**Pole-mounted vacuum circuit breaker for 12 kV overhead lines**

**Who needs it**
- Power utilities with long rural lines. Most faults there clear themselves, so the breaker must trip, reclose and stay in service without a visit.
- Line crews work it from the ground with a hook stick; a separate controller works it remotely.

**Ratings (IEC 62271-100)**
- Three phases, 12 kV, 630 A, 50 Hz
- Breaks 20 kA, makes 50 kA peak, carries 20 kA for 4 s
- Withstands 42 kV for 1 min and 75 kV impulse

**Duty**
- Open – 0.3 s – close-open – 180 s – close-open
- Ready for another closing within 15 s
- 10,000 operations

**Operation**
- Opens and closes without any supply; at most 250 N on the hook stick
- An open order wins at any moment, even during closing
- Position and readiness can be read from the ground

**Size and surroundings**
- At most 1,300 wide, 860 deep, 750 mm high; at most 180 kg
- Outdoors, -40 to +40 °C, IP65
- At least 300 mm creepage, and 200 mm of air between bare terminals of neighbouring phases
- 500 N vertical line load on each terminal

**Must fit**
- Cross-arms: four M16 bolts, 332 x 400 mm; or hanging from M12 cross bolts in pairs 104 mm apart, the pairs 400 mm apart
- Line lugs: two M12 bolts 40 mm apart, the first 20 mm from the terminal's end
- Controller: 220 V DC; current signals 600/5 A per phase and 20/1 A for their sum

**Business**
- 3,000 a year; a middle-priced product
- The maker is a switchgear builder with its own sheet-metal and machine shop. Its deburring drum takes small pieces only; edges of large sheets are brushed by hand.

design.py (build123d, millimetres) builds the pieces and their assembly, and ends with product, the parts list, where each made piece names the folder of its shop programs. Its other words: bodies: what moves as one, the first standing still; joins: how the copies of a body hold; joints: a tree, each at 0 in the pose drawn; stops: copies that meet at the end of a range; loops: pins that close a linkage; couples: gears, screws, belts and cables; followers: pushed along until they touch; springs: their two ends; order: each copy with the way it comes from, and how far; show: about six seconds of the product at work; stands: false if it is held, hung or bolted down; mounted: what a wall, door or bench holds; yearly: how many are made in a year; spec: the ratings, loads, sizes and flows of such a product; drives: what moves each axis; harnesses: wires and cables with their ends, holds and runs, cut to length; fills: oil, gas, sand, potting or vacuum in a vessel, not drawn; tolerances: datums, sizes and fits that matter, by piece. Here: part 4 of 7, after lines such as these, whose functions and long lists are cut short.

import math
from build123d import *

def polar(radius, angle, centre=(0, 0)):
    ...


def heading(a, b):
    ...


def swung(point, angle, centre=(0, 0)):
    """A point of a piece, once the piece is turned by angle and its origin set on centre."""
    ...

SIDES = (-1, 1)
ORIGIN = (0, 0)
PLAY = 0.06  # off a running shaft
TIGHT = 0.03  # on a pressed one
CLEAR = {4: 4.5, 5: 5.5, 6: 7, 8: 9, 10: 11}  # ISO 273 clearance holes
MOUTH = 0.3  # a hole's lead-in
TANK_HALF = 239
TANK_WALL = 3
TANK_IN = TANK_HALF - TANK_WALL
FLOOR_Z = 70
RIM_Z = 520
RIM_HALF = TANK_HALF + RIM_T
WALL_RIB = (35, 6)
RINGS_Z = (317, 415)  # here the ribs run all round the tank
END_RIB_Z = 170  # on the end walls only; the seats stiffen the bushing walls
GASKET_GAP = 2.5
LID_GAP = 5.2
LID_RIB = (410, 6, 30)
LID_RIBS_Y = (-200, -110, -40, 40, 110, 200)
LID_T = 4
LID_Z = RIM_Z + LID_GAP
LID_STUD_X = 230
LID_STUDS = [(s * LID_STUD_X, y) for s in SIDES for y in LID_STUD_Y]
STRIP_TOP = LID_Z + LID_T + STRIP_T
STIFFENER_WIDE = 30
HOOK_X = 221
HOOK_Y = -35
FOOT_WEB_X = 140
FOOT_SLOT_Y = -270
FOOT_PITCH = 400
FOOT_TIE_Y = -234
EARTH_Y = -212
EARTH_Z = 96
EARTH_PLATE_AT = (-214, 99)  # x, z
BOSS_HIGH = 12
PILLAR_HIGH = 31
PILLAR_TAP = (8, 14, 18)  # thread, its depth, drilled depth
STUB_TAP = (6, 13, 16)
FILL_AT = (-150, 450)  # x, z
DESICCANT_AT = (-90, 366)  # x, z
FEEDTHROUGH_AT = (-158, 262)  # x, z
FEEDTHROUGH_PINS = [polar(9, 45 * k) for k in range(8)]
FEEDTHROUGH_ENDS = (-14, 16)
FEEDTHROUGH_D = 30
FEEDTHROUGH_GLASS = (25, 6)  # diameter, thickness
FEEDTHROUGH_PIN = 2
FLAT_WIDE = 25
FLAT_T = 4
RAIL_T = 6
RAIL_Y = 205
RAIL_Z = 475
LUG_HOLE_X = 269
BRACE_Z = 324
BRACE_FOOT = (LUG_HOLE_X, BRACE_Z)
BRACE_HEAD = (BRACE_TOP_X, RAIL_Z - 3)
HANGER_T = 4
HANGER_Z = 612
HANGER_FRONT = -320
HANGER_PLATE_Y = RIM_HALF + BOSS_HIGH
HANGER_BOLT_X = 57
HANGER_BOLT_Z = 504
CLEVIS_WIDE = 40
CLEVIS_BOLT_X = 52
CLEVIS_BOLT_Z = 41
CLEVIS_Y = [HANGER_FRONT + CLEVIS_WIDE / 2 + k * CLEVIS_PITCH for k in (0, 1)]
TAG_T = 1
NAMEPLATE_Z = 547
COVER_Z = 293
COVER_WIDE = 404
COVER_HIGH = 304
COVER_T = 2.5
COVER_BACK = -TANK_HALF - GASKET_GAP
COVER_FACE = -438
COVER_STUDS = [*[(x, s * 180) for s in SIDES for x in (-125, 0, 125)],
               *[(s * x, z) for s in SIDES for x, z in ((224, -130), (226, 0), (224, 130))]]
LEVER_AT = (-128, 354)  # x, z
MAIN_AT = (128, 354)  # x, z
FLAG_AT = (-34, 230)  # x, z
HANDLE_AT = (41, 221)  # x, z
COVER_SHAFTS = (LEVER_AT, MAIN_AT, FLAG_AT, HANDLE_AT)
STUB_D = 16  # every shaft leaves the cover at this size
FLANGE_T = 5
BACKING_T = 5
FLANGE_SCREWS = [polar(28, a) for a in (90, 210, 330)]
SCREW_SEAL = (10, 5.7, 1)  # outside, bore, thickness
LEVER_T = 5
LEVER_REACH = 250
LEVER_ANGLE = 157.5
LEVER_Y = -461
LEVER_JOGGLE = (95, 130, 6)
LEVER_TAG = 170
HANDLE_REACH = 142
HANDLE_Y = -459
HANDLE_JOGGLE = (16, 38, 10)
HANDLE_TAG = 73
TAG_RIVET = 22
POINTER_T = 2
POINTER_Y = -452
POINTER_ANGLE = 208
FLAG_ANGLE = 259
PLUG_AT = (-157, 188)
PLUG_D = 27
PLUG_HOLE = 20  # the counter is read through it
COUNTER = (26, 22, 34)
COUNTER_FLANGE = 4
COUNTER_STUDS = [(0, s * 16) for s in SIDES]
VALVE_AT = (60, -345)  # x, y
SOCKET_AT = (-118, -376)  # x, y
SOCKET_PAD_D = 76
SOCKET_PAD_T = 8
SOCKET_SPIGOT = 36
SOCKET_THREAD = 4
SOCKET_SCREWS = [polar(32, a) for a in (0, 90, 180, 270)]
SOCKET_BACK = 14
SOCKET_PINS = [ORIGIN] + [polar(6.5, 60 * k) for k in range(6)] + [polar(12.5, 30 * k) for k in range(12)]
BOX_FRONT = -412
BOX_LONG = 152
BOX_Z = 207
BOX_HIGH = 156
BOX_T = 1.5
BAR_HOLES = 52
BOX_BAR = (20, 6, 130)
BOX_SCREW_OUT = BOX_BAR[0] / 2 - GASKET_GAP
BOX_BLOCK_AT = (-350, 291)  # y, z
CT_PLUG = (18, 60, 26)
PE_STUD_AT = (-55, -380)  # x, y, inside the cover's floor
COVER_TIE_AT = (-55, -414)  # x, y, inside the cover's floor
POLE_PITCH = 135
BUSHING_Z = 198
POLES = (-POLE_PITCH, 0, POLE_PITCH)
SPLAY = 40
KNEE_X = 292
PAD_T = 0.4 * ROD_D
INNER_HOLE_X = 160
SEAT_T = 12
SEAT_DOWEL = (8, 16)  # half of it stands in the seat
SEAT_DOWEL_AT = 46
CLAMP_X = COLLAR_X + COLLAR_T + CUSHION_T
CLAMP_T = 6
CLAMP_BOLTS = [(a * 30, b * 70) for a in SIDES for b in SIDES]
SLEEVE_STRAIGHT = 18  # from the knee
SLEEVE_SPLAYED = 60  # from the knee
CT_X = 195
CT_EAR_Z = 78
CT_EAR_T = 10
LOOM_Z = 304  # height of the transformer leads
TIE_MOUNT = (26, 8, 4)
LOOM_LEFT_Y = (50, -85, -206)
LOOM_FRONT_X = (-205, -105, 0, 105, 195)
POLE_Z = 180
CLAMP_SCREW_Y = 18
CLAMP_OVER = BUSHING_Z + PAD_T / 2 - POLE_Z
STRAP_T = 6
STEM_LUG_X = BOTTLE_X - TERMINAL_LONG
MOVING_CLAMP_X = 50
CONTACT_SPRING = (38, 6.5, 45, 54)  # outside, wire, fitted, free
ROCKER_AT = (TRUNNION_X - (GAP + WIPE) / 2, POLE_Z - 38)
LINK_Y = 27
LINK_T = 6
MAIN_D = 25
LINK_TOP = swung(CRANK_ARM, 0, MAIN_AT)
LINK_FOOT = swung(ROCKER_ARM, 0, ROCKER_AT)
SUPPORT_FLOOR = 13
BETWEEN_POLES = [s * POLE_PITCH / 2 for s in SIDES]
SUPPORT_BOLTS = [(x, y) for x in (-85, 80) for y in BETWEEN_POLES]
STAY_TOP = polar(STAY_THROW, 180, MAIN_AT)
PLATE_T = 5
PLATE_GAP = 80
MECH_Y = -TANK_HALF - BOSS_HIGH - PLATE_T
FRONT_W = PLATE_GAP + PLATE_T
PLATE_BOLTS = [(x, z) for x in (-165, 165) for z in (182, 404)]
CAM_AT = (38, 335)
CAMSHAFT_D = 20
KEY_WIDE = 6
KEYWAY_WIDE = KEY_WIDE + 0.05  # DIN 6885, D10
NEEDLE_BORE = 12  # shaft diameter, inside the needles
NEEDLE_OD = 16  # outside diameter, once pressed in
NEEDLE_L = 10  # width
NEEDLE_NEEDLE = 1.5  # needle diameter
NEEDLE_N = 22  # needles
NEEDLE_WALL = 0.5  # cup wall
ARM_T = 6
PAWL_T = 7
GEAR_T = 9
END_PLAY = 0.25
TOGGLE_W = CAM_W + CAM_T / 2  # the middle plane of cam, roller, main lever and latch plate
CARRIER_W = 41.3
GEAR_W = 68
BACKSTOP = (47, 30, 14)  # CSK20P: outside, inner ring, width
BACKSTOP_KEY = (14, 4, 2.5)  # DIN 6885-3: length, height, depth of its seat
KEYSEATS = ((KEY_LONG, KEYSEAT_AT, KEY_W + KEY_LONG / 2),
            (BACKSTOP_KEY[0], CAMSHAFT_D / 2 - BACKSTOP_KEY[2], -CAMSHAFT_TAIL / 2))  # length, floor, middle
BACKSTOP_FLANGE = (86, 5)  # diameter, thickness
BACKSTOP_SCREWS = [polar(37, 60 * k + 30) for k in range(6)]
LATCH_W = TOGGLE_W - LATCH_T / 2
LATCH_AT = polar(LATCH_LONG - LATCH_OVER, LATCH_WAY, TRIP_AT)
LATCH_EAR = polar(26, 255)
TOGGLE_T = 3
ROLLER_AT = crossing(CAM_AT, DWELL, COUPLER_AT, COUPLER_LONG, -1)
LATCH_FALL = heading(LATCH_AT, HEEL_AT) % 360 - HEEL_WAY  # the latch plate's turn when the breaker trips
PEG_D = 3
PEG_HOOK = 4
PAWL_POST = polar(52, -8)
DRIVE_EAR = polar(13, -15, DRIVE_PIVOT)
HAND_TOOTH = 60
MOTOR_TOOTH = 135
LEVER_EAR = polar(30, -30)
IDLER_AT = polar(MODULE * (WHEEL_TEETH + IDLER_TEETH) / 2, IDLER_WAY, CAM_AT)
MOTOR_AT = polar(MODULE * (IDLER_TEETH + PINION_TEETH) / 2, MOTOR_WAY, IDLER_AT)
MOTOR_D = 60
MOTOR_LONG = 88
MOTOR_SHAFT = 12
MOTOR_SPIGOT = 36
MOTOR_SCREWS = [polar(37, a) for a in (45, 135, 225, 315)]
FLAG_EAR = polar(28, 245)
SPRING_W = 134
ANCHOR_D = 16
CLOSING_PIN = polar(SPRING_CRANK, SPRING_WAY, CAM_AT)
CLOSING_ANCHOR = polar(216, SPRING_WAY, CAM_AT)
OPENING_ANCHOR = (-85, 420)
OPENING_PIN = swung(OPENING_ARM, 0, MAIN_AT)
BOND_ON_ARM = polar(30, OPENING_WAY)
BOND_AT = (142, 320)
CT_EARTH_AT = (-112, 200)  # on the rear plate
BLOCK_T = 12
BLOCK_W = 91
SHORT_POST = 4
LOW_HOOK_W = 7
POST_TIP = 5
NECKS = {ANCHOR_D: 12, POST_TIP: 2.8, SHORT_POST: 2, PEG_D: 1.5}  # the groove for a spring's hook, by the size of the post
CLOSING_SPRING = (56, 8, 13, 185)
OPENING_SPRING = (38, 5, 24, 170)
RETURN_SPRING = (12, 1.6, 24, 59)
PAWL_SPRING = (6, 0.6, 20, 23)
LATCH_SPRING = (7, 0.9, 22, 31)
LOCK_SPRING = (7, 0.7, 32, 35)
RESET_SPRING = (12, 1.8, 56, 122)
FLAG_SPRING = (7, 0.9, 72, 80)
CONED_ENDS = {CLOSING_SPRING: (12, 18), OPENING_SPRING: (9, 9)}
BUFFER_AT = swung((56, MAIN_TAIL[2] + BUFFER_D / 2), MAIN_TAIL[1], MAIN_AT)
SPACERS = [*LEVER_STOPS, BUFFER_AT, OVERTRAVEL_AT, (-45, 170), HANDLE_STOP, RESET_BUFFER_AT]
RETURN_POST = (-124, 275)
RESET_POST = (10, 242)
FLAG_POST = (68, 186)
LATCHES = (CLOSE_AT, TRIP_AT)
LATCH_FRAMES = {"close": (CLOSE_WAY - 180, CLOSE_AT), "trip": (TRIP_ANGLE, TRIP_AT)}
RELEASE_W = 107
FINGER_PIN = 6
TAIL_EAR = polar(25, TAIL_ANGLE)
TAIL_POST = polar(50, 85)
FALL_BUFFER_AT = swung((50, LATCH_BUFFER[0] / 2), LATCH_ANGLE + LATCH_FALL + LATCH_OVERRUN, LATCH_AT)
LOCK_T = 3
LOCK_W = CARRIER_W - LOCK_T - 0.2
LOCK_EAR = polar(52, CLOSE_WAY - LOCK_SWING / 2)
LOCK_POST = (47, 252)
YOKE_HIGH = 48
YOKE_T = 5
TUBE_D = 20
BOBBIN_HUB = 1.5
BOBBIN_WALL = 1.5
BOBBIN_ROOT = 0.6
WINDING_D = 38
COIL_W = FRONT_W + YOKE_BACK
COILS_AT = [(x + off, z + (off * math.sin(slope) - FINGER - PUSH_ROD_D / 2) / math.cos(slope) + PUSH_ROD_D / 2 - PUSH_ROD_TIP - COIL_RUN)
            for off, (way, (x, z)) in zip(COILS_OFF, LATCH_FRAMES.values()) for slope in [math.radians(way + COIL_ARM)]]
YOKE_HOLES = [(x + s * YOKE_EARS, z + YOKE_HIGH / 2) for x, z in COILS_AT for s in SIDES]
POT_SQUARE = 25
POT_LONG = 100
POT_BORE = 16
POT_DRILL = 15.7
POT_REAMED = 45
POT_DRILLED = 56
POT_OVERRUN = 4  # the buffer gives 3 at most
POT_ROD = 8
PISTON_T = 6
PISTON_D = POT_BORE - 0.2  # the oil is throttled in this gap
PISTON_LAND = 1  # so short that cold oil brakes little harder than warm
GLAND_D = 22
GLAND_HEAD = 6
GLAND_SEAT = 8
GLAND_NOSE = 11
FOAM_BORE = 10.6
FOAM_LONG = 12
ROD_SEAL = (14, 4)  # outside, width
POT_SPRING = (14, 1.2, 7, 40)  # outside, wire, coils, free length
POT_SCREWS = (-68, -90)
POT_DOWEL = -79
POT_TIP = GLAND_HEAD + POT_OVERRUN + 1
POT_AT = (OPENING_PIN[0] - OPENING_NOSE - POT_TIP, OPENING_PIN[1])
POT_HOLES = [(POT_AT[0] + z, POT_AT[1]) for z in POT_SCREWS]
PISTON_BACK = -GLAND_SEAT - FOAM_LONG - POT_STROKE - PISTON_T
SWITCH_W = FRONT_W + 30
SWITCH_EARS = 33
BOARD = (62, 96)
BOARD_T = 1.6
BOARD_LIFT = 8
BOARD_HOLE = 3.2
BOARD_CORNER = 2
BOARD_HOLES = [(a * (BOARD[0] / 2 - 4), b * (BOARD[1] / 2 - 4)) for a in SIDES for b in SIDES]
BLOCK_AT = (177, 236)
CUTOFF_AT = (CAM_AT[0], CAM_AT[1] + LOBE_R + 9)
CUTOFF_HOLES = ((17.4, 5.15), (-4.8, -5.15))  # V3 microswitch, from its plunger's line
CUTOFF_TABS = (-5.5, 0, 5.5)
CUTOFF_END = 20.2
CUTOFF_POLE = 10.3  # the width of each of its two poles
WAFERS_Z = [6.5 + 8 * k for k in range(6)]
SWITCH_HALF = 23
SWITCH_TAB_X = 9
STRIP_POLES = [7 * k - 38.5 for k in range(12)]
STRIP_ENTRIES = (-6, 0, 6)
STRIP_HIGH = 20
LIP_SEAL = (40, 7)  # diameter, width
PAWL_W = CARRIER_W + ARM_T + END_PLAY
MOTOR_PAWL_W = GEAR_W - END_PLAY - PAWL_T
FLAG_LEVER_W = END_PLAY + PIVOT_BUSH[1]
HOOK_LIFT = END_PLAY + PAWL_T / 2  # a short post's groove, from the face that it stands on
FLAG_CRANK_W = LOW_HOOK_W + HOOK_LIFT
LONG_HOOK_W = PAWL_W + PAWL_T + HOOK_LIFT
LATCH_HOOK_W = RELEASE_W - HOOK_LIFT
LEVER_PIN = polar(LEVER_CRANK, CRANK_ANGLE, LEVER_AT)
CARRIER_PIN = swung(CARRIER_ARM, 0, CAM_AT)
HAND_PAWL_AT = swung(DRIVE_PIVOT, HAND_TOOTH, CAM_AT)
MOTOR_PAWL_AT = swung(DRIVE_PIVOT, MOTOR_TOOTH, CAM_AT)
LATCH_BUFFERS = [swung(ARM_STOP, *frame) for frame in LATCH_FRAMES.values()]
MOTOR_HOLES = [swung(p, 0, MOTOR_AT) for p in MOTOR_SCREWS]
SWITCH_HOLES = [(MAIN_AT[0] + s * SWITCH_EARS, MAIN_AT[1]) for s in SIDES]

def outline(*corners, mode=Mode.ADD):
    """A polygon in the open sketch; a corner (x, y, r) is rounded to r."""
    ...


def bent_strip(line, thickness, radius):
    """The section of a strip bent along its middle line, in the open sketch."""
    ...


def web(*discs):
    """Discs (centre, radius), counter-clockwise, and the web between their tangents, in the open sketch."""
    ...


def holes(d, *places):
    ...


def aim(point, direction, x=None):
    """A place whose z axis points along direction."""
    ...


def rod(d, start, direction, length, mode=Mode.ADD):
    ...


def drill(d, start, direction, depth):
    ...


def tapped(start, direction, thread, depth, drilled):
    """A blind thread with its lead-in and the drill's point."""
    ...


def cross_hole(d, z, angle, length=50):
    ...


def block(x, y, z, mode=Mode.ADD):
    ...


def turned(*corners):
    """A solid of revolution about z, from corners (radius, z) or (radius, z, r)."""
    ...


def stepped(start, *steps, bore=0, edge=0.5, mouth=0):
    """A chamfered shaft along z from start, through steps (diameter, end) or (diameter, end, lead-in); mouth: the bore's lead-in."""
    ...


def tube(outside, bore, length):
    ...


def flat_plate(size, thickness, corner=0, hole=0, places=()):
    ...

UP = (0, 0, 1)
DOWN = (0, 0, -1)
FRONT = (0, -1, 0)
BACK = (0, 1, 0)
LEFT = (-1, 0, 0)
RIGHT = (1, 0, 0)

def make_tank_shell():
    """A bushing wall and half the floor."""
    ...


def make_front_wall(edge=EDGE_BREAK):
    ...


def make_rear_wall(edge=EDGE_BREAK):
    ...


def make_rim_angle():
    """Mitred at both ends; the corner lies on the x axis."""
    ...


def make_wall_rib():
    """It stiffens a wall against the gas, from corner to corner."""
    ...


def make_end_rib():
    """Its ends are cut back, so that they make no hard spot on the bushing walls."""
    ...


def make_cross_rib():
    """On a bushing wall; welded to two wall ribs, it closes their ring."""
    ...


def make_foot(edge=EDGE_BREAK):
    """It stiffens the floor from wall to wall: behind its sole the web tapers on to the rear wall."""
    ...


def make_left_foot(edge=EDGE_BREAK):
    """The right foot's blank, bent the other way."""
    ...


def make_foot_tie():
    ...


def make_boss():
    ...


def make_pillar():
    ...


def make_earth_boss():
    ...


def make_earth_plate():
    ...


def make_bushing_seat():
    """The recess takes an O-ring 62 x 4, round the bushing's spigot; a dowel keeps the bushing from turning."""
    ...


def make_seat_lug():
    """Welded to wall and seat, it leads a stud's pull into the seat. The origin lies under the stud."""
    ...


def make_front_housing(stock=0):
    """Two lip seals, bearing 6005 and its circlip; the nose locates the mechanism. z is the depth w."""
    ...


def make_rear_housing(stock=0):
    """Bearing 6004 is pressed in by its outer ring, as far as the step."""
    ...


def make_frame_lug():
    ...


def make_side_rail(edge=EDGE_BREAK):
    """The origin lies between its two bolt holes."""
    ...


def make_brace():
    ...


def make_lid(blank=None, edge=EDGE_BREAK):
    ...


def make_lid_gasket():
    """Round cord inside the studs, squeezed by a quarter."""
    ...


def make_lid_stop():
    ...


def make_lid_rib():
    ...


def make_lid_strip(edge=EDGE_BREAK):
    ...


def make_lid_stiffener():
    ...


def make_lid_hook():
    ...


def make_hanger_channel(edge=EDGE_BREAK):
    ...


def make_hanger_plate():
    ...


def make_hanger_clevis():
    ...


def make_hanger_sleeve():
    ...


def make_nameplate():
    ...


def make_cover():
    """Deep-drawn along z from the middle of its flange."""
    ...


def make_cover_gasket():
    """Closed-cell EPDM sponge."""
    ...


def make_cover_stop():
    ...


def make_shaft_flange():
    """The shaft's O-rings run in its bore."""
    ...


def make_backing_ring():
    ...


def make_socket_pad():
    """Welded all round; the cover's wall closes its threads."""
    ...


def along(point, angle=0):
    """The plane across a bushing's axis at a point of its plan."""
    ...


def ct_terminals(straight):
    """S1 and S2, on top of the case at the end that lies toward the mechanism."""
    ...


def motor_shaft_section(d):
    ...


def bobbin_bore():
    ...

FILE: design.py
def make_coil_bobbin():
    """Its hubs keep the flanges out of the yoke's bends."""
    barrel, rim, end = TUBE_D / 2 + BOBBIN_WALL, WINDING_D / 2 + 0.4, YOKE_T + 0.1
    flange = YOKE_T + BOBBIN_HUB
    half = [(0, end), (barrel, end), (barrel, flange, BOBBIN_ROOT), (rim, flange + 0.2), (rim, flange + BOBBIN_WALL - 0.2),
            (barrel, flange + BOBBIN_WALL, BOBBIN_ROOT)]
    with BuildPart() as part:
        add(turned(*half, *[(r, YOKE_HIGH - z, *root) for r, z, *root in reversed(half)]))
        add(bobbin_bore(), mode=Mode.SUBTRACT)
    return part.part


def make_coil_winding():
    """61 ohm: 3.6 A at 220 V, for 60 ms at most, until the auxiliary switch opens."""
    barrel, start = TUBE_D / 2 + BOBBIN_WALL, YOKE_T + BOBBIN_HUB + BOBBIN_WALL
    half = [(barrel, start, BOBBIN_ROOT), (WINDING_D / 2, start)]
    return turned(*half, *[(r, YOKE_HIGH - z, *root) for r, z, *root in reversed(half)])


# ---------------------------------------------------------------- opening dashpot
def pot_floor(radius):
    """The height of the drill's cone at a radius."""
    return -POT_DRILLED - (POT_DRILL / 2 - radius) * math.tan(math.radians(20))


def make_dashpot_body():
    bore, drilled = POT_BORE / 2, POT_DRILL / 2
    with BuildPart() as part:
        with BuildSketch():
            RectangleRounded(POT_SQUARE, POT_SQUARE, 1)
        extrude(amount=-POT_LONG)
        add(turned((0, 0), (0, pot_floor(0)), (drilled, -POT_DRILLED), (drilled, -POT_REAMED), (bore, -POT_REAMED), (bore, -MOUTH),
                   (bore + MOUTH, 0)), mode=Mode.SUBTRACT)
        for z in POT_SCREWS:
            tapped((POT_SQUARE / 2, 0, z), LEFT, *PILLAR_TAP)
        cross_hole(FINGER_PIN + 0.02, POT_DOWEL, 0)
    return part.part


def make_dashpot_gland():
    """It guides the rod, holds its seal, and stops the piston on its way out."""
    nose = -GLAND_SEAT - FOAM_LONG
    with BuildPart() as part:
        add(stepped(nose, (GLAND_NOSE, -GLAND_SEAT), (POT_BORE + TIGHT, 0, 0.8), (GLAND_D, GLAND_HEAD), bore=POT_ROD, edge=0.3))
        add(turned((0, GLAND_HEAD - ROD_SEAL[1]), (ROD_SEAL[0] / 2, GLAND_HEAD - ROD_SEAL[1]), (ROD_SEAL[0] / 2, GLAND_HEAD - MOUTH),
                   (ROD_SEAL[0] / 2 + MOUTH, GLAND_HEAD), (0, GLAND_HEAD)), mode=Mode.SUBTRACT)
        add(turned((0, nose), (POT_ROD / 2 + MOUTH, nose), (0, nose + POT_ROD / 2 + MOUTH)), mode=Mode.SUBTRACT)
    return part.part


def make_dashpot_piston():
    """Drawn pushed in; its tail guides the spring, and ends so far from the floor that the buffer is the stop."""
    d = POT_ROD - 0.04
    with BuildPart() as part:
        add(stepped(pot_floor(d / 2 - 0.5) + POT_OVERRUN, (d, PISTON_BACK), (PISTON_D, PISTON_BACK + PISTON_LAND),
                    (POT_BORE - 2, PISTON_BACK + PISTON_T, 0.5), (d, POT_TIP)))
        rings = part.edges().filter_by(GeomType.CIRCLE).filter_by_position(Axis.Z, PISTON_BACK - 1, 0)
        fillet([ring for ring in rings if 2 * ring.radius < POT_ROD], 0.5)
    return part.part


def make_dashpot_foam():
    """Closed cells: it makes room for the oil that the rod displaces."""
    return tube(POT_DRILL, FOAM_BORE, FOAM_LONG)

# ---------------------------------------------------------------- springs
def coil_spring(size, length):
    return tube(size[0], size[0] - 2 * size[1], length)


def hook_ends(name):
    """The middle of the wire at each end, behind its post."""
    size, (a, first), (b, second) = HOOKED[name]
    return polar((NECKS[first] + size[1]) / 2, heading(b, a), a), polar((NECKS[second] + size[1]) / 2, heading(a, b), b)


def hooked(name):
    """The coils as a tube, and a hook at each end as far as the middle of its wire."""
    size, length = HOOKED[name][0], math.dist(*hook_ends(name))
    wire, middle = size[1], (size[0] - size[1]) / 2
    eye, taper = CONED_ENDS.get(size, (middle, 0))
    line = [(eye, 2 * eye), (middle, 2 * eye + taper)] if taper else [(eye, 2 * eye)]
    line += [(r, length - z) for r, z in reversed(line)]
    with BuildPart() as hook:
        with BuildSketch(Plane.XY.offset(eye)), Locations((eye, 0)):
            Circle(0.49 * wire)
        revolve(axis=Axis((0, 0, eye), BACK), revolution_arc=180)
        rod(0.98 * wire, (eye, 0, eye), UP, eye + wire)
        split(bisect_by=Plane.XY)
    with BuildPart() as part:
        add(turned(*[(r + wire / 2, z) for r, z in line], *[(r - wire / 2, z) for r, z in reversed(line)]))
        add([hook.part, Pos(0, 0, length) * Rot(180, 0, 0) * hook.part])
    return part.part


# Each pull spring, with the place and the diameter of the post at each end.
HOOKED = {
    "closing": (CLOSING_SPRING, (CLOSING_PIN, ANCHOR_D), (CLOSING_ANCHOR, ANCHOR_D)),  # 29 N/mm, 750 to 2200 N
    "opening": (OPENING_SPRING, (OPENING_PIN, ANCHOR_D), (OPENING_ANCHOR, ANCHOR_D)),  # 7.4 N/mm, 405 to 700 N
    "return": (RETURN_SPRING, (swung(LEVER_EAR, 0, LEVER_AT), POST_TIP), (RETURN_POST, POST_TIP)),
    "reset": (RESET_SPRING, (swung(LATCH_EAR, LATCH_FALL, LATCH_AT), POST_TIP), (RESET_POST, POST_TIP)),  # 70 to 110 N
    "flag": (FLAG_SPRING, (swung(FLAG_EAR, 0, FLAG_AT), SHORT_POST), (FLAG_POST, POST_TIP)),
    **{name: (PAWL_SPRING, (swung(DRIVE_EAR, tooth, CAM_AT), PEG_D), (swung(PAWL_POST, tooth, CAM_AT), SHORT_POST))
       for name, tooth in (("hand", HAND_TOOTH), ("motor", MOTOR_TOOTH))},
    **{name: (LATCH_SPRING, (swung(TAIL_EAR, *frame), SHORT_POST), (swung(TAIL_POST, *frame), SHORT_POST))
       for name, frame in LATCH_FRAMES.items()},
    "lock": (LOCK_SPRING, (swung(LOCK_EAR, 0, CAM_AT), SHORT_POST), (LOCK_POST, POST_TIP)),
}
EARS = {name: spring[1][0] for name, spring in HOOKED.items()}


def make_closing_spring():
    return hooked("closing")


def make_opening_spring():
    return hooked("opening")


def make_return_spring():
    return hooked("return")


def make_reset_spring():
    return hooked("reset")


def make_flag_spring():
    return hooked("flag")


def make_pawl_spring():
    return hooked("hand")


def make_latch_spring():
    return hooked("close")


def make_interlock_spring():
    return hooked("lock")


def make_dashpot_spring():
    return coil_spring(POT_SPRING, PISTON_BACK - pot_floor(POT_SPRING[0] / 2))


def make_contact_spring():
    return coil_spring(CONTACT_SPRING, CONTACT_SPRING[2])  # 190 N/mm: 1700 N open, 2270 N closed


def make_control_board():
    return flat_plate(BOARD, BOARD_T, BOARD_CORNER, BOARD_HOLE, BOARD_HOLES)


# ---------------------------------------------------------------- standard parts and bought units
HEXAGON = {  # flats, head, nut
    3: (5.5, 2, 2.4), 4: (7, 2.8, 3.2), 5: (8, 3.5, 4.7), 6: (10, 4, 5.2), 8: (13, 5.3, 6.8), 10: (16, 6.4, 8.4), 12: (18, 7.5, 10.8),
}
WASHER = {6: (6.4, 12, 1.6), 8: (8.4, 16, 1.6), 10: (10.5, 20, 2), 12: (13, 24, 2.5)}
SPRING_WASHER = {8: (14.8, 8.1, 2), 12: (21.1, 12.2, 2.5)}  # DIN 127 B: outside, bore, thickness
CONICAL = {4: (4.3, 9, 1), 6: (6.4, 14, 1.5), 8: (8.4, 18, 2), 10: (10.5, 23, 2.5)}  # DIN 6796
PAN_HEAD = {3: (5.6, 2.4), 4: (8, 3.1), 5: (9.5, 3.7)}


def hexagon(flats, high, bore=0):
    corner = flats / math.sqrt(3)
    edge = min(0.8 * (corner - flats / 2), high / 4)
    with BuildPart() as part:
        with BuildSketch():
            RegularPolygon(corner, 6)
        extrude(amount=high)
        add(turned((bore / 2, 0), (flats / 2 - 0.1, 0), (corner + 0.1, edge + 0.1), (corner + 0.1, high - edge - 0.1),
                   (flats / 2 - 0.1, high), (bore / 2, high)), mode=Mode.INTERSECT)
    return part.part


def with_shank(head, d, length):
    with BuildPart() as part:
        add(head)
        add(turned((0, 0), (0, -length), (0.42 * d, -length), (d / 2, 0.08 * d - length), (d / 2, 0)))
    return part.part


def make_bolt(d, length):
    return with_shank(hexagon(*HEXAGON[d][:2]), d, length)


def make_cap_screw(d, length):
    with BuildPart() as head:
        add(stepped(0, (1.5 * d + 1, d)))
        with BuildSketch(Plane.XY.offset(d)):
            RegularPolygon((d - 2) / math.sqrt(3), 6)
        extrude(amount=-0.55 * d, mode=Mode.SUBTRACT)
    return with_shank(head.part, d, length)


def make_sunk_screw(d, length):
    with BuildPart() as part:
        add(with_shank(turned((0, 0), (1.12 * d, 0), (0, -1.12 * d)), d, length))
        with BuildSketch():
            RegularPolygon(0.625 * d / math.sqrt(3), 6)
        extrude(amount=-0.44 * d, mode=Mode.SUBTRACT)
    return part.part


def make_button_screw(d, length):
    across, high = 1.75 * d, 0.55 * d
    with BuildPart() as head:
        with BuildSketch(Plane.XZ):
            with BuildLine():
                rim = Polyline((0.35 * d, high), (0, high), (0, 0), (across / 2, 0), (across / 2, 0.15 * high))
                RadiusArc(rim @ 0, rim @ 1, d)
            make_face()
        revolve(axis=Axis.Z)
        with BuildSketch(Plane.XY.offset(high)):
            RegularPolygon(0.6 * d / math.sqrt(3), 6)
        extrude(amount=-0.6 * high, mode=Mode.SUBTRACT)
    return with_shank(head.part, d, length)


def make_pan_screw(d, length):
    across, high = PAN_HEAD[d]
    with BuildPart() as head:
        add(turned((0, 0), (across / 2, 0), (across / 2, high, 0.55 * high), (0, high)))
        with BuildSketch(Plane.XY.offset(high)):
            Rectangle(d, d / 5)
            Rectangle(d / 5, d)
        extrude(amount=-high / 2, mode=Mode.SUBTRACT)
    return with_shank(head.part, d, length)


def make_nut(d, high=None):
    return hexagon(HEXAGON[d][0], high or HEXAGON[d][2], d)


def make_dome_nut(d):
    dome = 0.76 * d
    with BuildPart() as part:
        add([hexagon(HEXAGON[d][0], 0.8 * d), turned((0, 1), (dome, 1), (dome, 2 * d, dome - 0.1), (0, 2 * d))])
        drill(d, (0, 0, 0), UP, 1.2 * d)
    return part.part


def make_washer(d):
    bore, outside, thickness = WASHER[d]
    return tube(outside, bore, thickness)


def make_conical_washer(d):
    bore, outside, thickness = CONICAL[d]
    return tube(outside, bore, thickness)  # drawn pressed flat


def make_getter():
    return tube(46, 38, 0.6)


def make_tie_mount():
    """The tie passes under its bridge; the wires lie along x."""
    long, wide, high = TIE_MOUNT
    half = [(long / 2, 0.4), (7, 0.4), (4, high - 0.4)]
    with BuildPart() as part:
        with BuildSketch(Plane.XZ):
            bent_strip(half + [(-x, z) for x, z in reversed(half)], 0.8, 0.8)
        extrude(amount=wide / 2, both=True)
    return part.part


def make_weld_stud(d, length):
    flange = d / 2 + 0.75
    return turned((0, 0), (flange, 0), (flange, 1), (d / 2, 1), (d / 2, length - 0.5), (d / 2 - 0.5, length), (0, length))


def make_standoff(d, length, stud):
    with BuildPart() as part:
        add(with_shank(hexagon(HEXAGON[d][0], length), d, stud))
        drill(d, (0, 0, length), DOWN, 2.2 * d)
    return part.part


def make_rivet(grip, d=2):
    head, high = 0.875 * d, 0.6 * d
    return turned((0, high), (0, -grip - high), (head, -grip - high, 0.9 * high), (head, -grip), (d / 2, -grip), (d / 2, 0), (head, 0),
                  (head, high, 0.9 * high))


def make_o_ring(bore, cord):
    with BuildPart() as part:
        Torus((bore + cord) / 2, cord / 2)
    return part.part


def split_ring(outside, bore, thickness, gap):
    """Circlips, E-clips and slotted spring pins, open toward +x."""
    with BuildPart() as part:
        add(tube(outside, bore, thickness))
        block((0, outside), (-gap / 2, gap / 2), (0, thickness), Mode.SUBTRACT)
    return part.part


def make_dowel(d, length):
    return stepped(0, (d, length))


def make_bush(bore, outside, length, flange):
    wall = (outside - bore) / 2
    return stepped(wall - length, (outside, 0), (flange, wall), bore=bore, edge=0.3, mouth=MOUTH)


def make_key(length, floor, middle, high):
    with BuildPart() as part:
        with BuildSketch(Plane.YZ.offset(floor)), Locations((0, middle)):
            SlotOverall(length, KEY_WIDE, rotation=90)
        extrude(amount=high)
    return part.part


def make_backstop_inner():
    _, outside, wide = BACKSTOP
    with BuildPart() as part:
        add(tube(outside, CAMSHAFT_D, wide))
        block((0, KEYSEATS[1][1] + BACKSTOP_KEY[1] + 0.1), (-KEYWAY_WIDE / 2, KEYWAY_WIDE / 2), (0, wide), Mode.SUBTRACT)
    return part.part


def make_needle_cup():
    with BuildPart() as cup:
        Cylinder(NEEDLE_OD / 2, NEEDLE_L)
        fillet(cup.edges().filter_by(GeomType.CIRCLE), 0.8 * NEEDLE_WALL)  # drawn and rolled over
        Cylinder(NEEDLE_OD / 2 - NEEDLE_WALL, NEEDLE_L - 2 * NEEDLE_WALL, mode=Mode.SUBTRACT)
        Cylinder(NEEDLE_BORE / 2 + 0.2 * NEEDLE_NEEDLE, NEEDLE_L, mode=Mode.SUBTRACT)  # the lips keep the cage in
    return Pos(0, 0, NEEDLE_L / 2) * cup.part


def make_needle_needles():
    middle, room = (NEEDLE_BORE + NEEDLE_NEEDLE) / 2, NEEDLE_L - 2 * NEEDLE_WALL
    with BuildPart() as needles:
        Cylinder(middle + 0.25 * NEEDLE_NEEDLE, room - 0.2)  # the cage
        Cylinder(middle - 0.2 * NEEDLE_NEEDLE, room, mode=Mode.SUBTRACT)
        with PolarLocations(middle, NEEDLE_N):
            Cylinder(NEEDLE_NEEDLE / 2 - 0.01, room - 0.4 * NEEDLE_NEEDLE - 0.6)
    return Pos(0, 0, NEEDLE_L / 2) * needles.part


def make_lip_seal():
    """Two stand back to back with grease between: one lip holds the gas in, the other the air out when the tank is cold."""
    lip, rim, wide = MAIN_D / 2, LIP_SEAL[0] / 2, LIP_SEAL[1]
    case = [(lip + 1.5, 0), (rim, 0), (rim, wide), (rim - 2, wide), (rim - 2, 2)]
    return turned(*case, (lip + 2.5, 2), (lip + 2.5, wide - 0.4), (lip + 1.5, wide - 0.4), (lip, wide - 2), (lip + 1.5, 2))


def make_rod_seal():
    """Its lip is drawn free, 0.4 into the rod."""
    inside, outside, wide = POT_ROD / 2, ROD_SEAL[0] / 2, ROD_SEAL[1]
    return turned((inside - 0.4, 0.6), (inside + 0.8, 0.2), (inside + 1.2, 2.5), (outside - 1, 2.5), (outside - 1, 0), (outside, 0),
                  (outside, wide), (inside + 0.3, wide))


def make_gas_valve():
    return with_shank(hexagon(19, 5), 10, 10)


def make_rupture_disc():
    return turned((20, 0), (32, 0), (32, 8, 1), (22, 8), (22, 4), (0, 7), (0, 6.5), (20, 3.5))


def make_desiccant():
    return with_shank(stepped(0, (70, 28), edge=2), 10, 10)


def make_feedthrough():
    return stepped(-6, (FEEDTHROUGH_D, 0), (FEEDTHROUGH_D + 4, 8), bore=FEEDTHROUGH_GLASS[0])


def make_feedthrough_seal():
    """The glass that is fused into the shell, with its pins."""
    with BuildPart() as part:
        rod(FEEDTHROUGH_GLASS[0], (0, 0, 0), UP, FEEDTHROUGH_GLASS[1])
        for at in FEEDTHROUGH_PINS:
            rod(FEEDTHROUGH_PIN, (*at, FEEDTHROUGH_ENDS[0]), UP, FEEDTHROUGH_ENDS[1] - FEEDTHROUGH_ENDS[0])
    return part.part


def make_cover_plug():
    return turned((0, -COVER_T - 3), (PLUG_HOLE / 2 - 1, -COVER_T - 3), (PLUG_HOLE / 2 + 0.6, -COVER_T), (PLUG_HOLE / 2, -COVER_T),
                  (PLUG_HOLE / 2, 0), (PLUG_D / 2, 0), (PLUG_D / 2, 3, 2), (0, 3))


def make_grommet(hole):
    return stepped(-COVER_T - 2, (hole + 2, -COVER_T), (hole, 0), (hole + 4, 2), bore=hole - 6.5)


def make_control_socket():
    with BuildPart() as part:
        add(stepped(-SOCKET_BACK, (SOCKET_SPIGOT, 0), (SOCKET_PAD_D - 2, 3), (42, 14), (39, 30)))
        drill(33, (0, 0, 30), DOWN, 16)
        for at in SOCKET_PINS:
            rod(1.6, (*at, 14), UP, 10)
        for at in SOCKET_SCREWS:
            drill(CLEAR[SOCKET_THREAD], (*at, 0), UP, 3)
    return part.part


def make_socket_cap():
    return turned((19.5, 14), (23, 14), (23, 38, 2), (0, 38), (0, 35), (19.5, 35))


def make_motor_case():
    with BuildPart() as part:
        add(stepped(-3, (MOTOR_SPIGOT - 0.1, 0), (MOTOR_D, 40), (MOTOR_D - 4, MOTOR_LONG), edge=1))
        add(flat_plate((66, 66), 5, 6, CLEAR[5], MOTOR_SCREWS))
        drill(MOTOR_SHAFT + 0.1, (0, 0, -3), UP, 17)
        drill(40, (0, 0, 14), UP, 6)
    return part.part


def make_motor_shaft():
    with BuildPart() as part:
        add(Pos(0, 0, FRONT_W - GEAR_W) * stepped(GEAR_W + GEAR_T - FRONT_W, (MOTOR_SHAFT, 14.1), (39, 19.9), edge=0.1))  # with its planet carrier
        with BuildSketch(Plane.XY.offset(0.2)):
            motor_shaft_section(MOTOR_SHAFT - 0.05)
        extrude(amount=GEAR_T - 0.2)
        tapped((0, 0, 0.2), UP, *STUB_TAP)
    return part.part


def make_switch_case():
    """Six wafers of contacts round the main shaft, each with two tabs 4.8."""
    with BuildPart() as part:
        add(flat_plate((2 * SWITCH_EARS + 12, 20), 3, 3, CLEAR[5], [(s * SWITCH_EARS, 0) for s in SIDES]))
        rod(40, (0, 0, 0), UP, 52)
        with Locations(*[(0, 0, z - 3.5) for z in WAFERS_Z]):
            add(flat_plate((2 * SWITCH_HALF, 2 * SWITCH_HALF), 7, 6))
        with Locations(*[(s * SWITCH_TAB_X, -SWITCH_HALF, z) for s in SIDES for z in WAFERS_Z]):
            Box(4.8, 14, 0.5)
        drill(24.1, (0, 0, 0), UP, 52)
    return part.part


def make_switch_rotor():
    return stepped(-8, (30, -0.1), (24, 52.1), (28, 54), bore=STUB_D - PLAY)


def make_cutoff_case():
    """Two changeover poles side by side, under one plunger."""
    with BuildPart() as part:
        block((-7.6, CUTOFF_END), (-7.95, 7.95), (0, 2 * CUTOFF_POLE))
        for at in CUTOFF_HOLES:
            drill(3.1, (*at, 0), UP, 2 * CUTOFF_POLE)
        with Locations(*[(CUTOFF_END + 3.5, y, pole * CUTOFF_POLE) for y in CUTOFF_TABS for pole in (0.5, 1.5)]):
            Box(7, 0.5, 4.8)
        block((-1.5, 1.5), (2.55, 7.95), (3.05, 7.25), Mode.SUBTRACT)
    return part.part


def make_cutoff_plunger():
    with BuildPart() as part:
        with BuildSketch(Plane.XY.offset(3.1)):
            outline((-1.45, 4.75), (1.45, 4.75), (1.45, 10.75, 1.2), (-1.45, 10.75, 1.2))
        extrude(amount=4.1)
    return part.part


def make_terminal_block():
    """Spring clamps with three wire entries a pole, from the top."""
    with BuildPart() as part:
        add(flat_plate((20, 2 * BAR_HOLES + 12), 5, 2, CLEAR[5], [(0, s * BAR_HOLES) for s in SIDES]))
        with BuildSketch(), Locations(*[(0, y) for y in STRIP_POLES]):
            Rectangle(20, 6.6)
        extrude(amount=STRIP_HIGH)
        with BuildSketch(Plane.XY.offset(STRIP_HIGH)), Locations(*[(x, y) for x in STRIP_ENTRIES for y in STRIP_POLES]):
            Circle(2)
        extrude(amount=-9, mode=Mode.SUBTRACT)
    return part.part


def make_transformer_strip():
    """The third entry of each pole is a socket; the plug latches under the rib."""
    with BuildPart() as part:
        add(make_terminal_block())
        block((9, 10.8), (-10, 10), (STRIP_HIGH - 10, STRIP_HIGH - 8))
    return part.part


def make_transformer_plug():
    """Its pins stand in the sockets of the strip's eight middle poles; the wires leave along x."""
    with BuildPart() as part:
        add(Pos(CT_PLUG[0] / 2 - 4, 0) * flat_plate(CT_PLUG[:2], CT_PLUG[2], 2))
        for y in STRIP_POLES[2:10]:
            rod(4, (0, y, 0), DOWN, 8)
        with BuildSketch(Plane.XZ):
            outline((4.9, 0), (4.9, -10.1), (4.2, -10.1), (5.4, -14), (6.4, -14), (6.4, 0))
        extrude(amount=6, both=True)
    return part.part


def make_counter():
    """Its flange lies inside the cover, round the plug; the digits stand in the recess."""
    with BuildPart() as part:
        with BuildSketch():
            for at in COUNTER_STUDS:
                web((ORIGIN, 17), (at, 5))
            holes(CLEAR[4], *COUNTER_STUDS)
        extrude(amount=COUNTER_FLANGE)
        for at in COUNTER_STUDS:
            drill(7, (*at, 0), UP, 1.5)
        add(flat_plate(COUNTER[:2], COUNTER[2], 2))
        drill(PLUG_HOLE + 3, (0, 0, 0), UP, COUNTER_FLANGE - 0.5)
        block((-9, 9), (-2.5, 2.5), (0, COUNTER_FLANGE), Mode.SUBTRACT)
    return part.part


# ---------------------------------------------------------------- places
def facing(at, y, angle=0):
    """At (x, z) in the plane y, with the piece's z toward the viewer."""
    return Pos(at[0], y, at[1]) * Rot(90, 0, 0) * Rot(0, 0, angle)


def mech(at, w, angle=0):
    return facing(at, MECH_Y - w, angle)


def spot(at, w):
    return [at[0], MECH_Y - w, at[1]]


def across(at, w, angle, length):
    return mech(at, w, angle) * Rot(0, 90, 0) * Pos(0, 0, -length / 2)


def lifted(places, z):
    return [place * Pos(0, 0, z) for place in places]


def on_poles(x, way=RIGHT):
    return [aim((x, y, POLE_Z), way) for y in POLES]


def copies(piece, places):
    return [place * piece for place in places]


def spring_ends(name):
    return [spot(at, SPRING_DEPTH[name]) for at in hook_ends(name)]


def spring_place(name):
    a, b = map(Vector, spring_ends(name))
    return aim(a, b - a, (b - a).cross(Vector(BACK)))


SPRING_DEPTH = {"closing": SPRING_W, "opening": SPRING_W, "return": LONG_HOOK_W, "reset": LOW_HOOK_W, "flag": LOW_HOOK_W,
                "hand": PAWL_W + PEG_HOOK, "motor": MOTOR_PAWL_W + PEG_HOOK, "close": LATCH_HOOK_W, "trip": LATCH_HOOK_W,
                "lock": LOCK_W + LOCK_T + HOOK_LIFT}
FLIP, ABOUT = Rot(180, 0, 0), Rot(0, 0, 180)
PAD_TOP = BUSHING_Z + PAD_T / 2
CT_PLACES = [aim((-CT_X, y, BUSHING_Z), LEFT, FRONT) for y in POLES] + [aim((CT_X, 0, BUSHING_Z), RIGHT)]
CT_SEATS = [place * terminal for place, straight in zip(CT_PLACES, (0, 0, 0, 2 * POLE_PITCH)) for terminal in ct_terminals(straight)]
LOOM_MOUNTS = [aim((-TANK_IN, y, LOOM_Z), RIGHT) for y in LOOM_LEFT_Y] + [aim((x, -TANK_IN, LOOM_Z), BACK) for x in LOOM_FRONT_X]
RING_LUG_T = 0.8
PE_LUG = 1
COVER_FLOOR = COVER_Z - COVER_HIGH / 2 + COVER_T
SOCKET = aim((*SOCKET_AT, COVER_Z - COVER_HIGH / 2 - SOCKET_PAD_T), DOWN)
PE_STUD = Pos(*PE_STUD_AT, COVER_FLOOR)
COVER_TIE = Pos(*COVER_TIE_AT, COVER_FLOOR)
BEHIND_PLUG = facing(PLUG_AT, COVER_FACE + COVER_T) * FLIP
STRIPS = [mech(BLOCK_AT, FRONT_W), aim((-COVER_WIDE / 2 - BOX_BAR[1], *BOX_BLOCK_AT), LEFT)]
CT_PLUG_AT = STRIPS[1] * Pos(STRIP_ENTRIES[2], 0, STRIP_HIGH)
CUTOFF = mech(CUTOFF_AT, FRONT_W + BOARD_LIFT, 180)
AUXILIARY = mech(MAIN_AT, SWITCH_W)
FEEDTHROUGH = facing(FEEDTHROUGH_AT, -TANK_HALF)
COILS = [Pos(*spot(at, COIL_W)) for at in COILS_AT]
DASHPOT = aim(spot(POT_AT, FRONT_W + POT_SQUARE / 2), RIGHT)
BONDS = [mech(swung(BOND_ON_ARM, 0, MAIN_AT), BLOCK_W + BLOCK_T), mech(BOND_AT, FRONT_W), mech(CT_EARTH_AT, 0)]

if __name__ == "__main__":
    seats = [aim((s * TANK_HALF, y, BUSHING_Z), (s, 0, 0)) for s in SIDES for y in POLES]
    seat_lugs = [seat * Location(at, heading(ORIGIN, at)) for seat in seats for at in CLAMP_BOLTS]
    ct_pillars = [aim((s * TANK_IN, y, BUSHING_Z + k * CT_EAR_Z), (-s, 0, 0)) for s, poles in ((-1, POLES), (1, POLES[::2])) for y in poles
                  for k in SIDES]
    ct_seats = lifted(ct_pillars, PILLAR_HIGH + CT_EAR_T)
    hanger_bosses = [aim((k * HANGER_BOLT_X, s * RIM_HALF, HANGER_BOLT_Z), (0, s, 0)) for s in SIDES for k in SIDES]
    plate_bosses = [facing(at, -TANK_HALF) for at in PLATE_BOLTS]
    floor_bosses = [Pos(*at, FLOOR_Z + TANK_WALL) for at in SUPPORT_BOLTS]
    valve_bosses = [facing(FILL_AT, TANK_HALF) * FLIP, Pos(*VALVE_AT, COVER_Z + COVER_HIGH / 2)]
    desiccant_boss = facing(DESICCANT_AT, TANK_IN)
    lid_studs = [Pos(*at, RIM_Z) for at in LID_STUDS]
    cover_studs = [facing((x, COVER_Z + z), -TANK_HALF) for x, z in COVER_STUDS]
    both = (ABOUT, Pos())  # left, right
    lug_rows = ((RAIL_Y + FLAT_T, RAIL_Z), (RAIL_Y, BRACE_Z))
    lugs = [aim((k * TANK_HALF, s * y, z), FRONT, (k, 0, 0)) for k in SIDES for y, z in lug_rows for s in SIDES]
    rail_bolts = [side * aim((LUG_HOLE_X, s * (RAIL_Y + 1.5 * FLAT_T), z), (0, s, 0)) for side in both for z in (RAIL_Z, BRACE_Z)
                  for s in SIDES]
    rail_nuts = [place * FLIP * Pos(0, 0, FLAT_T + (RAIL_T if place.position.Z > BRACE_Z + 1 else FLAT_T)) for place in rail_bolts]
    end_ribs, wall_ribs, cross_ribs = ([Rot(0, 0, way + turn) * Pos(0, WALL_RIB[0] / 2 - TANK_IN, z - WALL_RIB[1] / 2) for z in heights
                                        for turn in (0, 180)] for way, heights in ((0, [END_RIB_Z]), (0, RINGS_Z), (-90, RINGS_Z)))
    foot_ties = [facing((0, FLOOR_Z - FLAT_WIDE / 2), y + FLAT_T / 2) for y in (FOOT_TIE_Y, *BETWEEN_POLES)]
    stays = [facing(ROCKER_AT, y, heading(ROCKER_AT, STAY_TOP)) for y in BETWEEN_POLES]
    clevis_bolts = [facing((s * CLEVIS_BOLT_X, HANGER_Z + CLEVIS_BOLT_Z), y + CLEVIS_WIDE / 2) for y in CLEVIS_Y for s in SIDES]
    nameplate = facing((0, NAMEPLATE_Z), -HANGER_PLATE_Y - HANGER_T)
    flanges = [facing(at, COVER_FACE) for at in COVER_SHAFTS]
    flange_screws = [flange * Pos(*at, FLANGE_T) for flange in flanges for at in FLANGE_SCREWS]
    lever, handle = facing(LEVER_AT, LEVER_Y, LEVER_ANGLE), facing(HANDLE_AT, HANDLE_Y)
    pointers = [facing(MAIN_AT, POINTER_Y, POINTER_ANGLE), facing(FLAG_AT, POINTER_Y, FLAG_ANGLE)]
    shaft_ends = lifted([lever, handle], LEVER_T) + lifted(pointers, POINTER_T)
    pinion_seat = mech(MOTOR_AT, GEAR_W) * FLIP
    tags = [lever * Pos(LEVER_TAG, 0, LEVER_JOGGLE[2] + LEVER_T)]
    tags += [handle * Pos(s * HANDLE_TAG, 0, HANDLE_JOGGLE[2] + LEVER_T) for s in SIDES]
    tag_rivets = [tag * Pos(s * TAG_RIVET, 0, TAG_T) for tag in tags for s in SIDES]
    rings = [lever * Pos(LEVER_REACH, 0, LEVER_JOGGLE[2] + LEVER_T / 2)]
    rings += [handle * Pos(s * HANDLE_REACH, 0, HANDLE_JOGGLE[2] + LEVER_T / 2) for s in SIDES]
    side_box = Pos(-COVER_WIDE / 2 - GASKET_GAP, BOX_FRONT, BOX_Z)
    box_bars = [side_box * facing((-BOX_SCREW_OUT, BOX_HIGH / 2), BOX_T + BOX_BAR[1]), aim((-COVER_WIDE / 2, *BOX_BLOCK_AT), LEFT),
                side_box * Pos(-BOX_SCREW_OUT, BOX_LONG / 2, BOX_T + BOX_BAR[1]) * FLIP]
    box_screws = [bar * Pos(0, s * BAR_HOLES, BOX_BAR[1] + BOX_T) for bar in box_bars[::2] for s in SIDES]
    m5_seats = [mech(at, FRONT_W + 5) for at in MOTOR_HOLES] + [mech(at, SWITCH_W + 3) for at in SWITCH_HOLES]
    m5_seats += [place * Pos(0, s * BAR_HOLES) for place in lifted(STRIPS, 5) for s in SIDES]
    m5_seats += [mech(at, FRONT_W + YOKE_T) for at in YOKE_HOLES] + lifted(box_screws, SCREW_SEAL[2])
    m5_seats += [mech(swung(at, 0, CAM_AT), -PLATE_T - BACKSTOP_FLANGE[1]) * FLIP for at in BACKSTOP_SCREWS]
    straight = [Pos(0, 0, BUSHING_Z) * side for side in both]
    splayed = [Pos(0, 0, BUSHING_Z) * side * turn * Pos(0, POLE_PITCH) for side in both for turn in (Pos(), FLIP)]
    sleeves = [place * Location(along(polar(reach, angle, (KNEE_X, 0)), angle))
               for places, reach, angle in ((straight, SLEEVE_STRAIGHT, 0), (splayed, SLEEVE_SPLAYED, SPLAY)) for place in places]
    phase_cts, residual_ct = CT_PLACES[:3], CT_PLACES[3]
    clamps = [Pos(MOVING_CLAMP_X, y, POLE_Z) for y in POLES]
    clamp_screws = [clamp * Pos(0, s * CLAMP_SCREW_Y, CLAMP_OVER + STRAP_T) for clamp in clamps for s in SIDES]
    pad_lugs = [aim((s * INNER_HOLE_X, y, PAD_TOP), UP, (s, 0, 0)) for s in SIDES for y in POLES]
    stem_lugs = [aim((STEM_LUG_X, y, POLE_Z), LEFT, DOWN) for y in POLES]
    pad_bolts, stem_bolts = lifted(pad_lugs, STRAP_T), lifted(stem_lugs, STRAP_T)
    under_pads = lifted([place * FLIP for place in pad_lugs], PAD_T)
    pad_nuts = lifted(under_pads, WASHER[10][2])
    link_pins = [facing(at, y) for at in (LINK_FOOT, LINK_TOP) for y in POLES]
    links = [facing(LINK_FOOT, y + s * (LINK_Y + LINK_T / 2), heading(LINK_FOOT, LINK_TOP)) for s in SIDES for y in POLES]
    link_clips = [pin * turn * Pos(0, 0, LINK_Y + LINK_T + END_PLAY) for turn in (Pos(), FLIP) for pin in link_pins]
    pawl_pins = [mech(HAND_PAWL_AT, CARRIER_W + ARM_T), mech(MOTOR_PAWL_AT, GEAR_W) * FLIP]
    pawl_clips = lifted(pawl_pins, PAWL_T + 2 * END_PLAY)
    bar_pins = [mech(CARRIER_PIN, CARRIER_W + ARM_T), mech(LEVER_PIN, CARRIER_W + ARM_T)]
    short_posts = [mech(swung(PAWL_POST, HAND_TOOTH, CAM_AT), CARRIER_W + ARM_T),
                   mech(swung(PAWL_POST, MOTOR_TOOTH, CAM_AT), GEAR_W) * FLIP, mech(EARS["flag"], FLAG_CRANK_W) * FLIP]
    short_posts += [mech(EARS[name], RELEASE_W) * FLIP for name in LATCH_FRAMES] + [mech(EARS["lock"], LOCK_W + LOCK_T)]

    lid_seats, ring_seats = lifted(lid_studs, STRIP_TOP - RIM_Z), lifted(seat_lugs, CLAMP_X + CLAMP_T - TANK_HALF)
    sprung = WASHER[8][2] + SPRING_WASHER[8][2]
    m8_seats = [mech(at, -PLATE_T) * FLIP for at in SPACERS] + [mech(at, FRONT_W) for at in SPACERS if at != BUFFER_AT]
    m8_seats += [mech(at, PLATE_GAP) * FLIP for at in POT_HOLES]
    hanger_seats, plate_seats = lifted(hanger_bosses, BOSS_HIGH + HANGER_T), lifted(plate_bosses, BOSS_HIGH + PLATE_T)
    support_seats, earth = lifted(floor_bosses, BOSS_HIGH + SUPPORT_FLOOR), aim((-TANK_HALF, EARTH_Y, EARTH_Z), LEFT)
    buffer_posts = [mech(at, 0) for at in LATCH_BUFFERS] + [mech(FALL_BUFFER_AT, -FRONT_W)]
    pivot_bushes = [mech(LATCH_AT, LATCH_W) * FLIP, mech(IDLER_AT, FLAG_LEVER_W) * FLIP]
    roller, needles = mech(ROLLER_AT, TOGGLE_W), mech(ROLLER_AT, TOGGLE_W - NEEDLE_L / 2)
    counter_studs = [BEHIND_PLUG * Pos(*at) for at in COUNTER_STUDS]

    def link_pair(end, off):
        return [mech(ROLLER_AT, TOGGLE_W + s * (off + TOGGLE_T / 2), heading(ROLLER_AT, end)) for s in SIDES]

    def in_both_plates(places):
        return [mech(at, 0) for at in places] + [mech(at, PLATE_GAP) * FLIP for at in places]

    plate_bushes = in_both_plates([LEVER_AT, FLAG_AT, HANDLE_AT]) + in_both_plates(LATCHES)[2:]
    assembly = Compound(children=[
        *copies(make_tank_shell(), lifted(both, FLOOR_Z)),  # Tank shell
        facing(ORIGIN, -TANK_IN) * make_front_wall(),  # Front wall-1
        facing(ORIGIN, TANK_HALF) * make_rear_wall(),  # Rear wall-1
        *copies(make_rim_angle(), [Rot(0, 0, 90 * k) * Pos(0, -RIM_HALF, RIM_Z) * Rot(-90, 0, 0) for k in range(4)]),  # Rim angle
        *copies(make_wall_rib(), wall_ribs),  # Wall rib
        *copies(make_end_rib(), end_ribs),  # End rib
        *copies(make_cross_rib(), cross_ribs),  # Cross rib
        Pos(FOOT_WEB_X, FOOT_SLOT_Y + FOOT_PITCH / 2) * make_foot(),  # Foot-1
        Pos(-FOOT_WEB_X, FOOT_SLOT_Y + FOOT_PITCH / 2) * make_left_foot(),  # Left foot-1
        *copies(make_foot_tie(), foot_ties),  # Foot tie
        *copies(make_boss(), hanger_bosses + plate_bosses + floor_bosses + [desiccant_boss] + valve_bosses),  # Boss
        *copies(make_pillar(), ct_pillars),  # Pillar
        earth * make_earth_boss(),  # Earth boss-1
        facing(EARTH_PLATE_AT, -TANK_HALF) * make_earth_plate(),  # Earth plate-1
        *copies(make_bushing_seat(), seats),  # Bushing seat
        *copies(make_seat_lug(), seat_lugs),  # Seat lug
        *copies(make_dowel(*SEAT_DOWEL), [seat * Pos(0, SEAT_DOWEL_AT, SEAT_T - SEAT_DOWEL[1] / 2) for seat in seats]),  # Seat dowel
        mech(MAIN_AT, 0) * make_front_housing(),  # Front housing-1
        facing(MAIN_AT, TANK_IN) * make_rear_housing(),  # Rear housing-1
        *copies(make_frame_lug(), lugs),  # Frame lug
        *copies(make_side_rail(), [side * Pos(LUG_HOLE_X, 0, RAIL_Z) for side in both]),  # Side rail
        *copies(make_brace(), [side * facing(BRACE_FOOT, s * (RAIL_Y + FLAT_T), heading(BRACE_FOOT, BRACE_HEAD)) for side in both for s in SIDES]),  # Brace
        Pos(0, 0, LID_Z) * make_lid(),  # Lid-1
        Pos(0, 0, RIM_Z + LID_GAP / 2) * make_lid_gasket(),  # Lid gasket-1
        *copies(make_lid_stop(), lid_studs),  # Lid stop
        *copies(make_lid_rib(), [Pos(0, y, LID_Z - LID_RIB[2]) for y in LID_RIBS_Y]),  # Lid rib
        *copies(make_lid_strip(), [Pos(s * LID_STUD_X, 0, LID_Z + LID_T) for s in SIDES]),  # Lid strip
        *copies(make_lid_stiffener(), [Pos(0, s * (RIM_HALF - STIFFENER_WIDE / 2), LID_Z + LID_T) for s in SIDES]),  # Lid stiffener
        *copies(make_lid_hook(), [Pos(0, HOOK_Y, STRIP_TOP) * side * Pos(HOOK_X, 0) for side in both]),  # Lid hook
        Pos(0, HANGER_FRONT, HANGER_Z) * make_hanger_channel(),  # Hanger channel-1
        *copies(make_hanger_plate(), [side * facing((0, HANGER_BOLT_Z), -HANGER_PLATE_Y) for side in reversed(both)]),  # Hanger plate
        *copies(make_hanger_clevis(), [Pos(0, y, HANGER_Z) for y in CLEVIS_Y]),  # Hanger clevis
        *copies(make_hanger_sleeve(), clevis_bolts),  # Hanger sleeve
        nameplate * make_nameplate(),  # Nameplate-1
        facing((0, COVER_Z), COVER_BACK) * make_cover(),  # Cover-1
        facing((0, COVER_Z), COVER_BACK + GASKET_GAP / 2) * make_cover_gasket(),  # Cover gasket-1
        *copies(make_cover_stop(), cover_studs),  # Cover stop
        *copies(make_shaft_flange(), flanges),  # Shaft flange
        *copies(make_backing_ring(), lifted(flanges, -COVER_T - BACKING_T)),  # Backing ring
        SOCKET * Pos(0, 0, -SOCKET_PAD_T) * make_socket_pad(),  # Socket pad-1
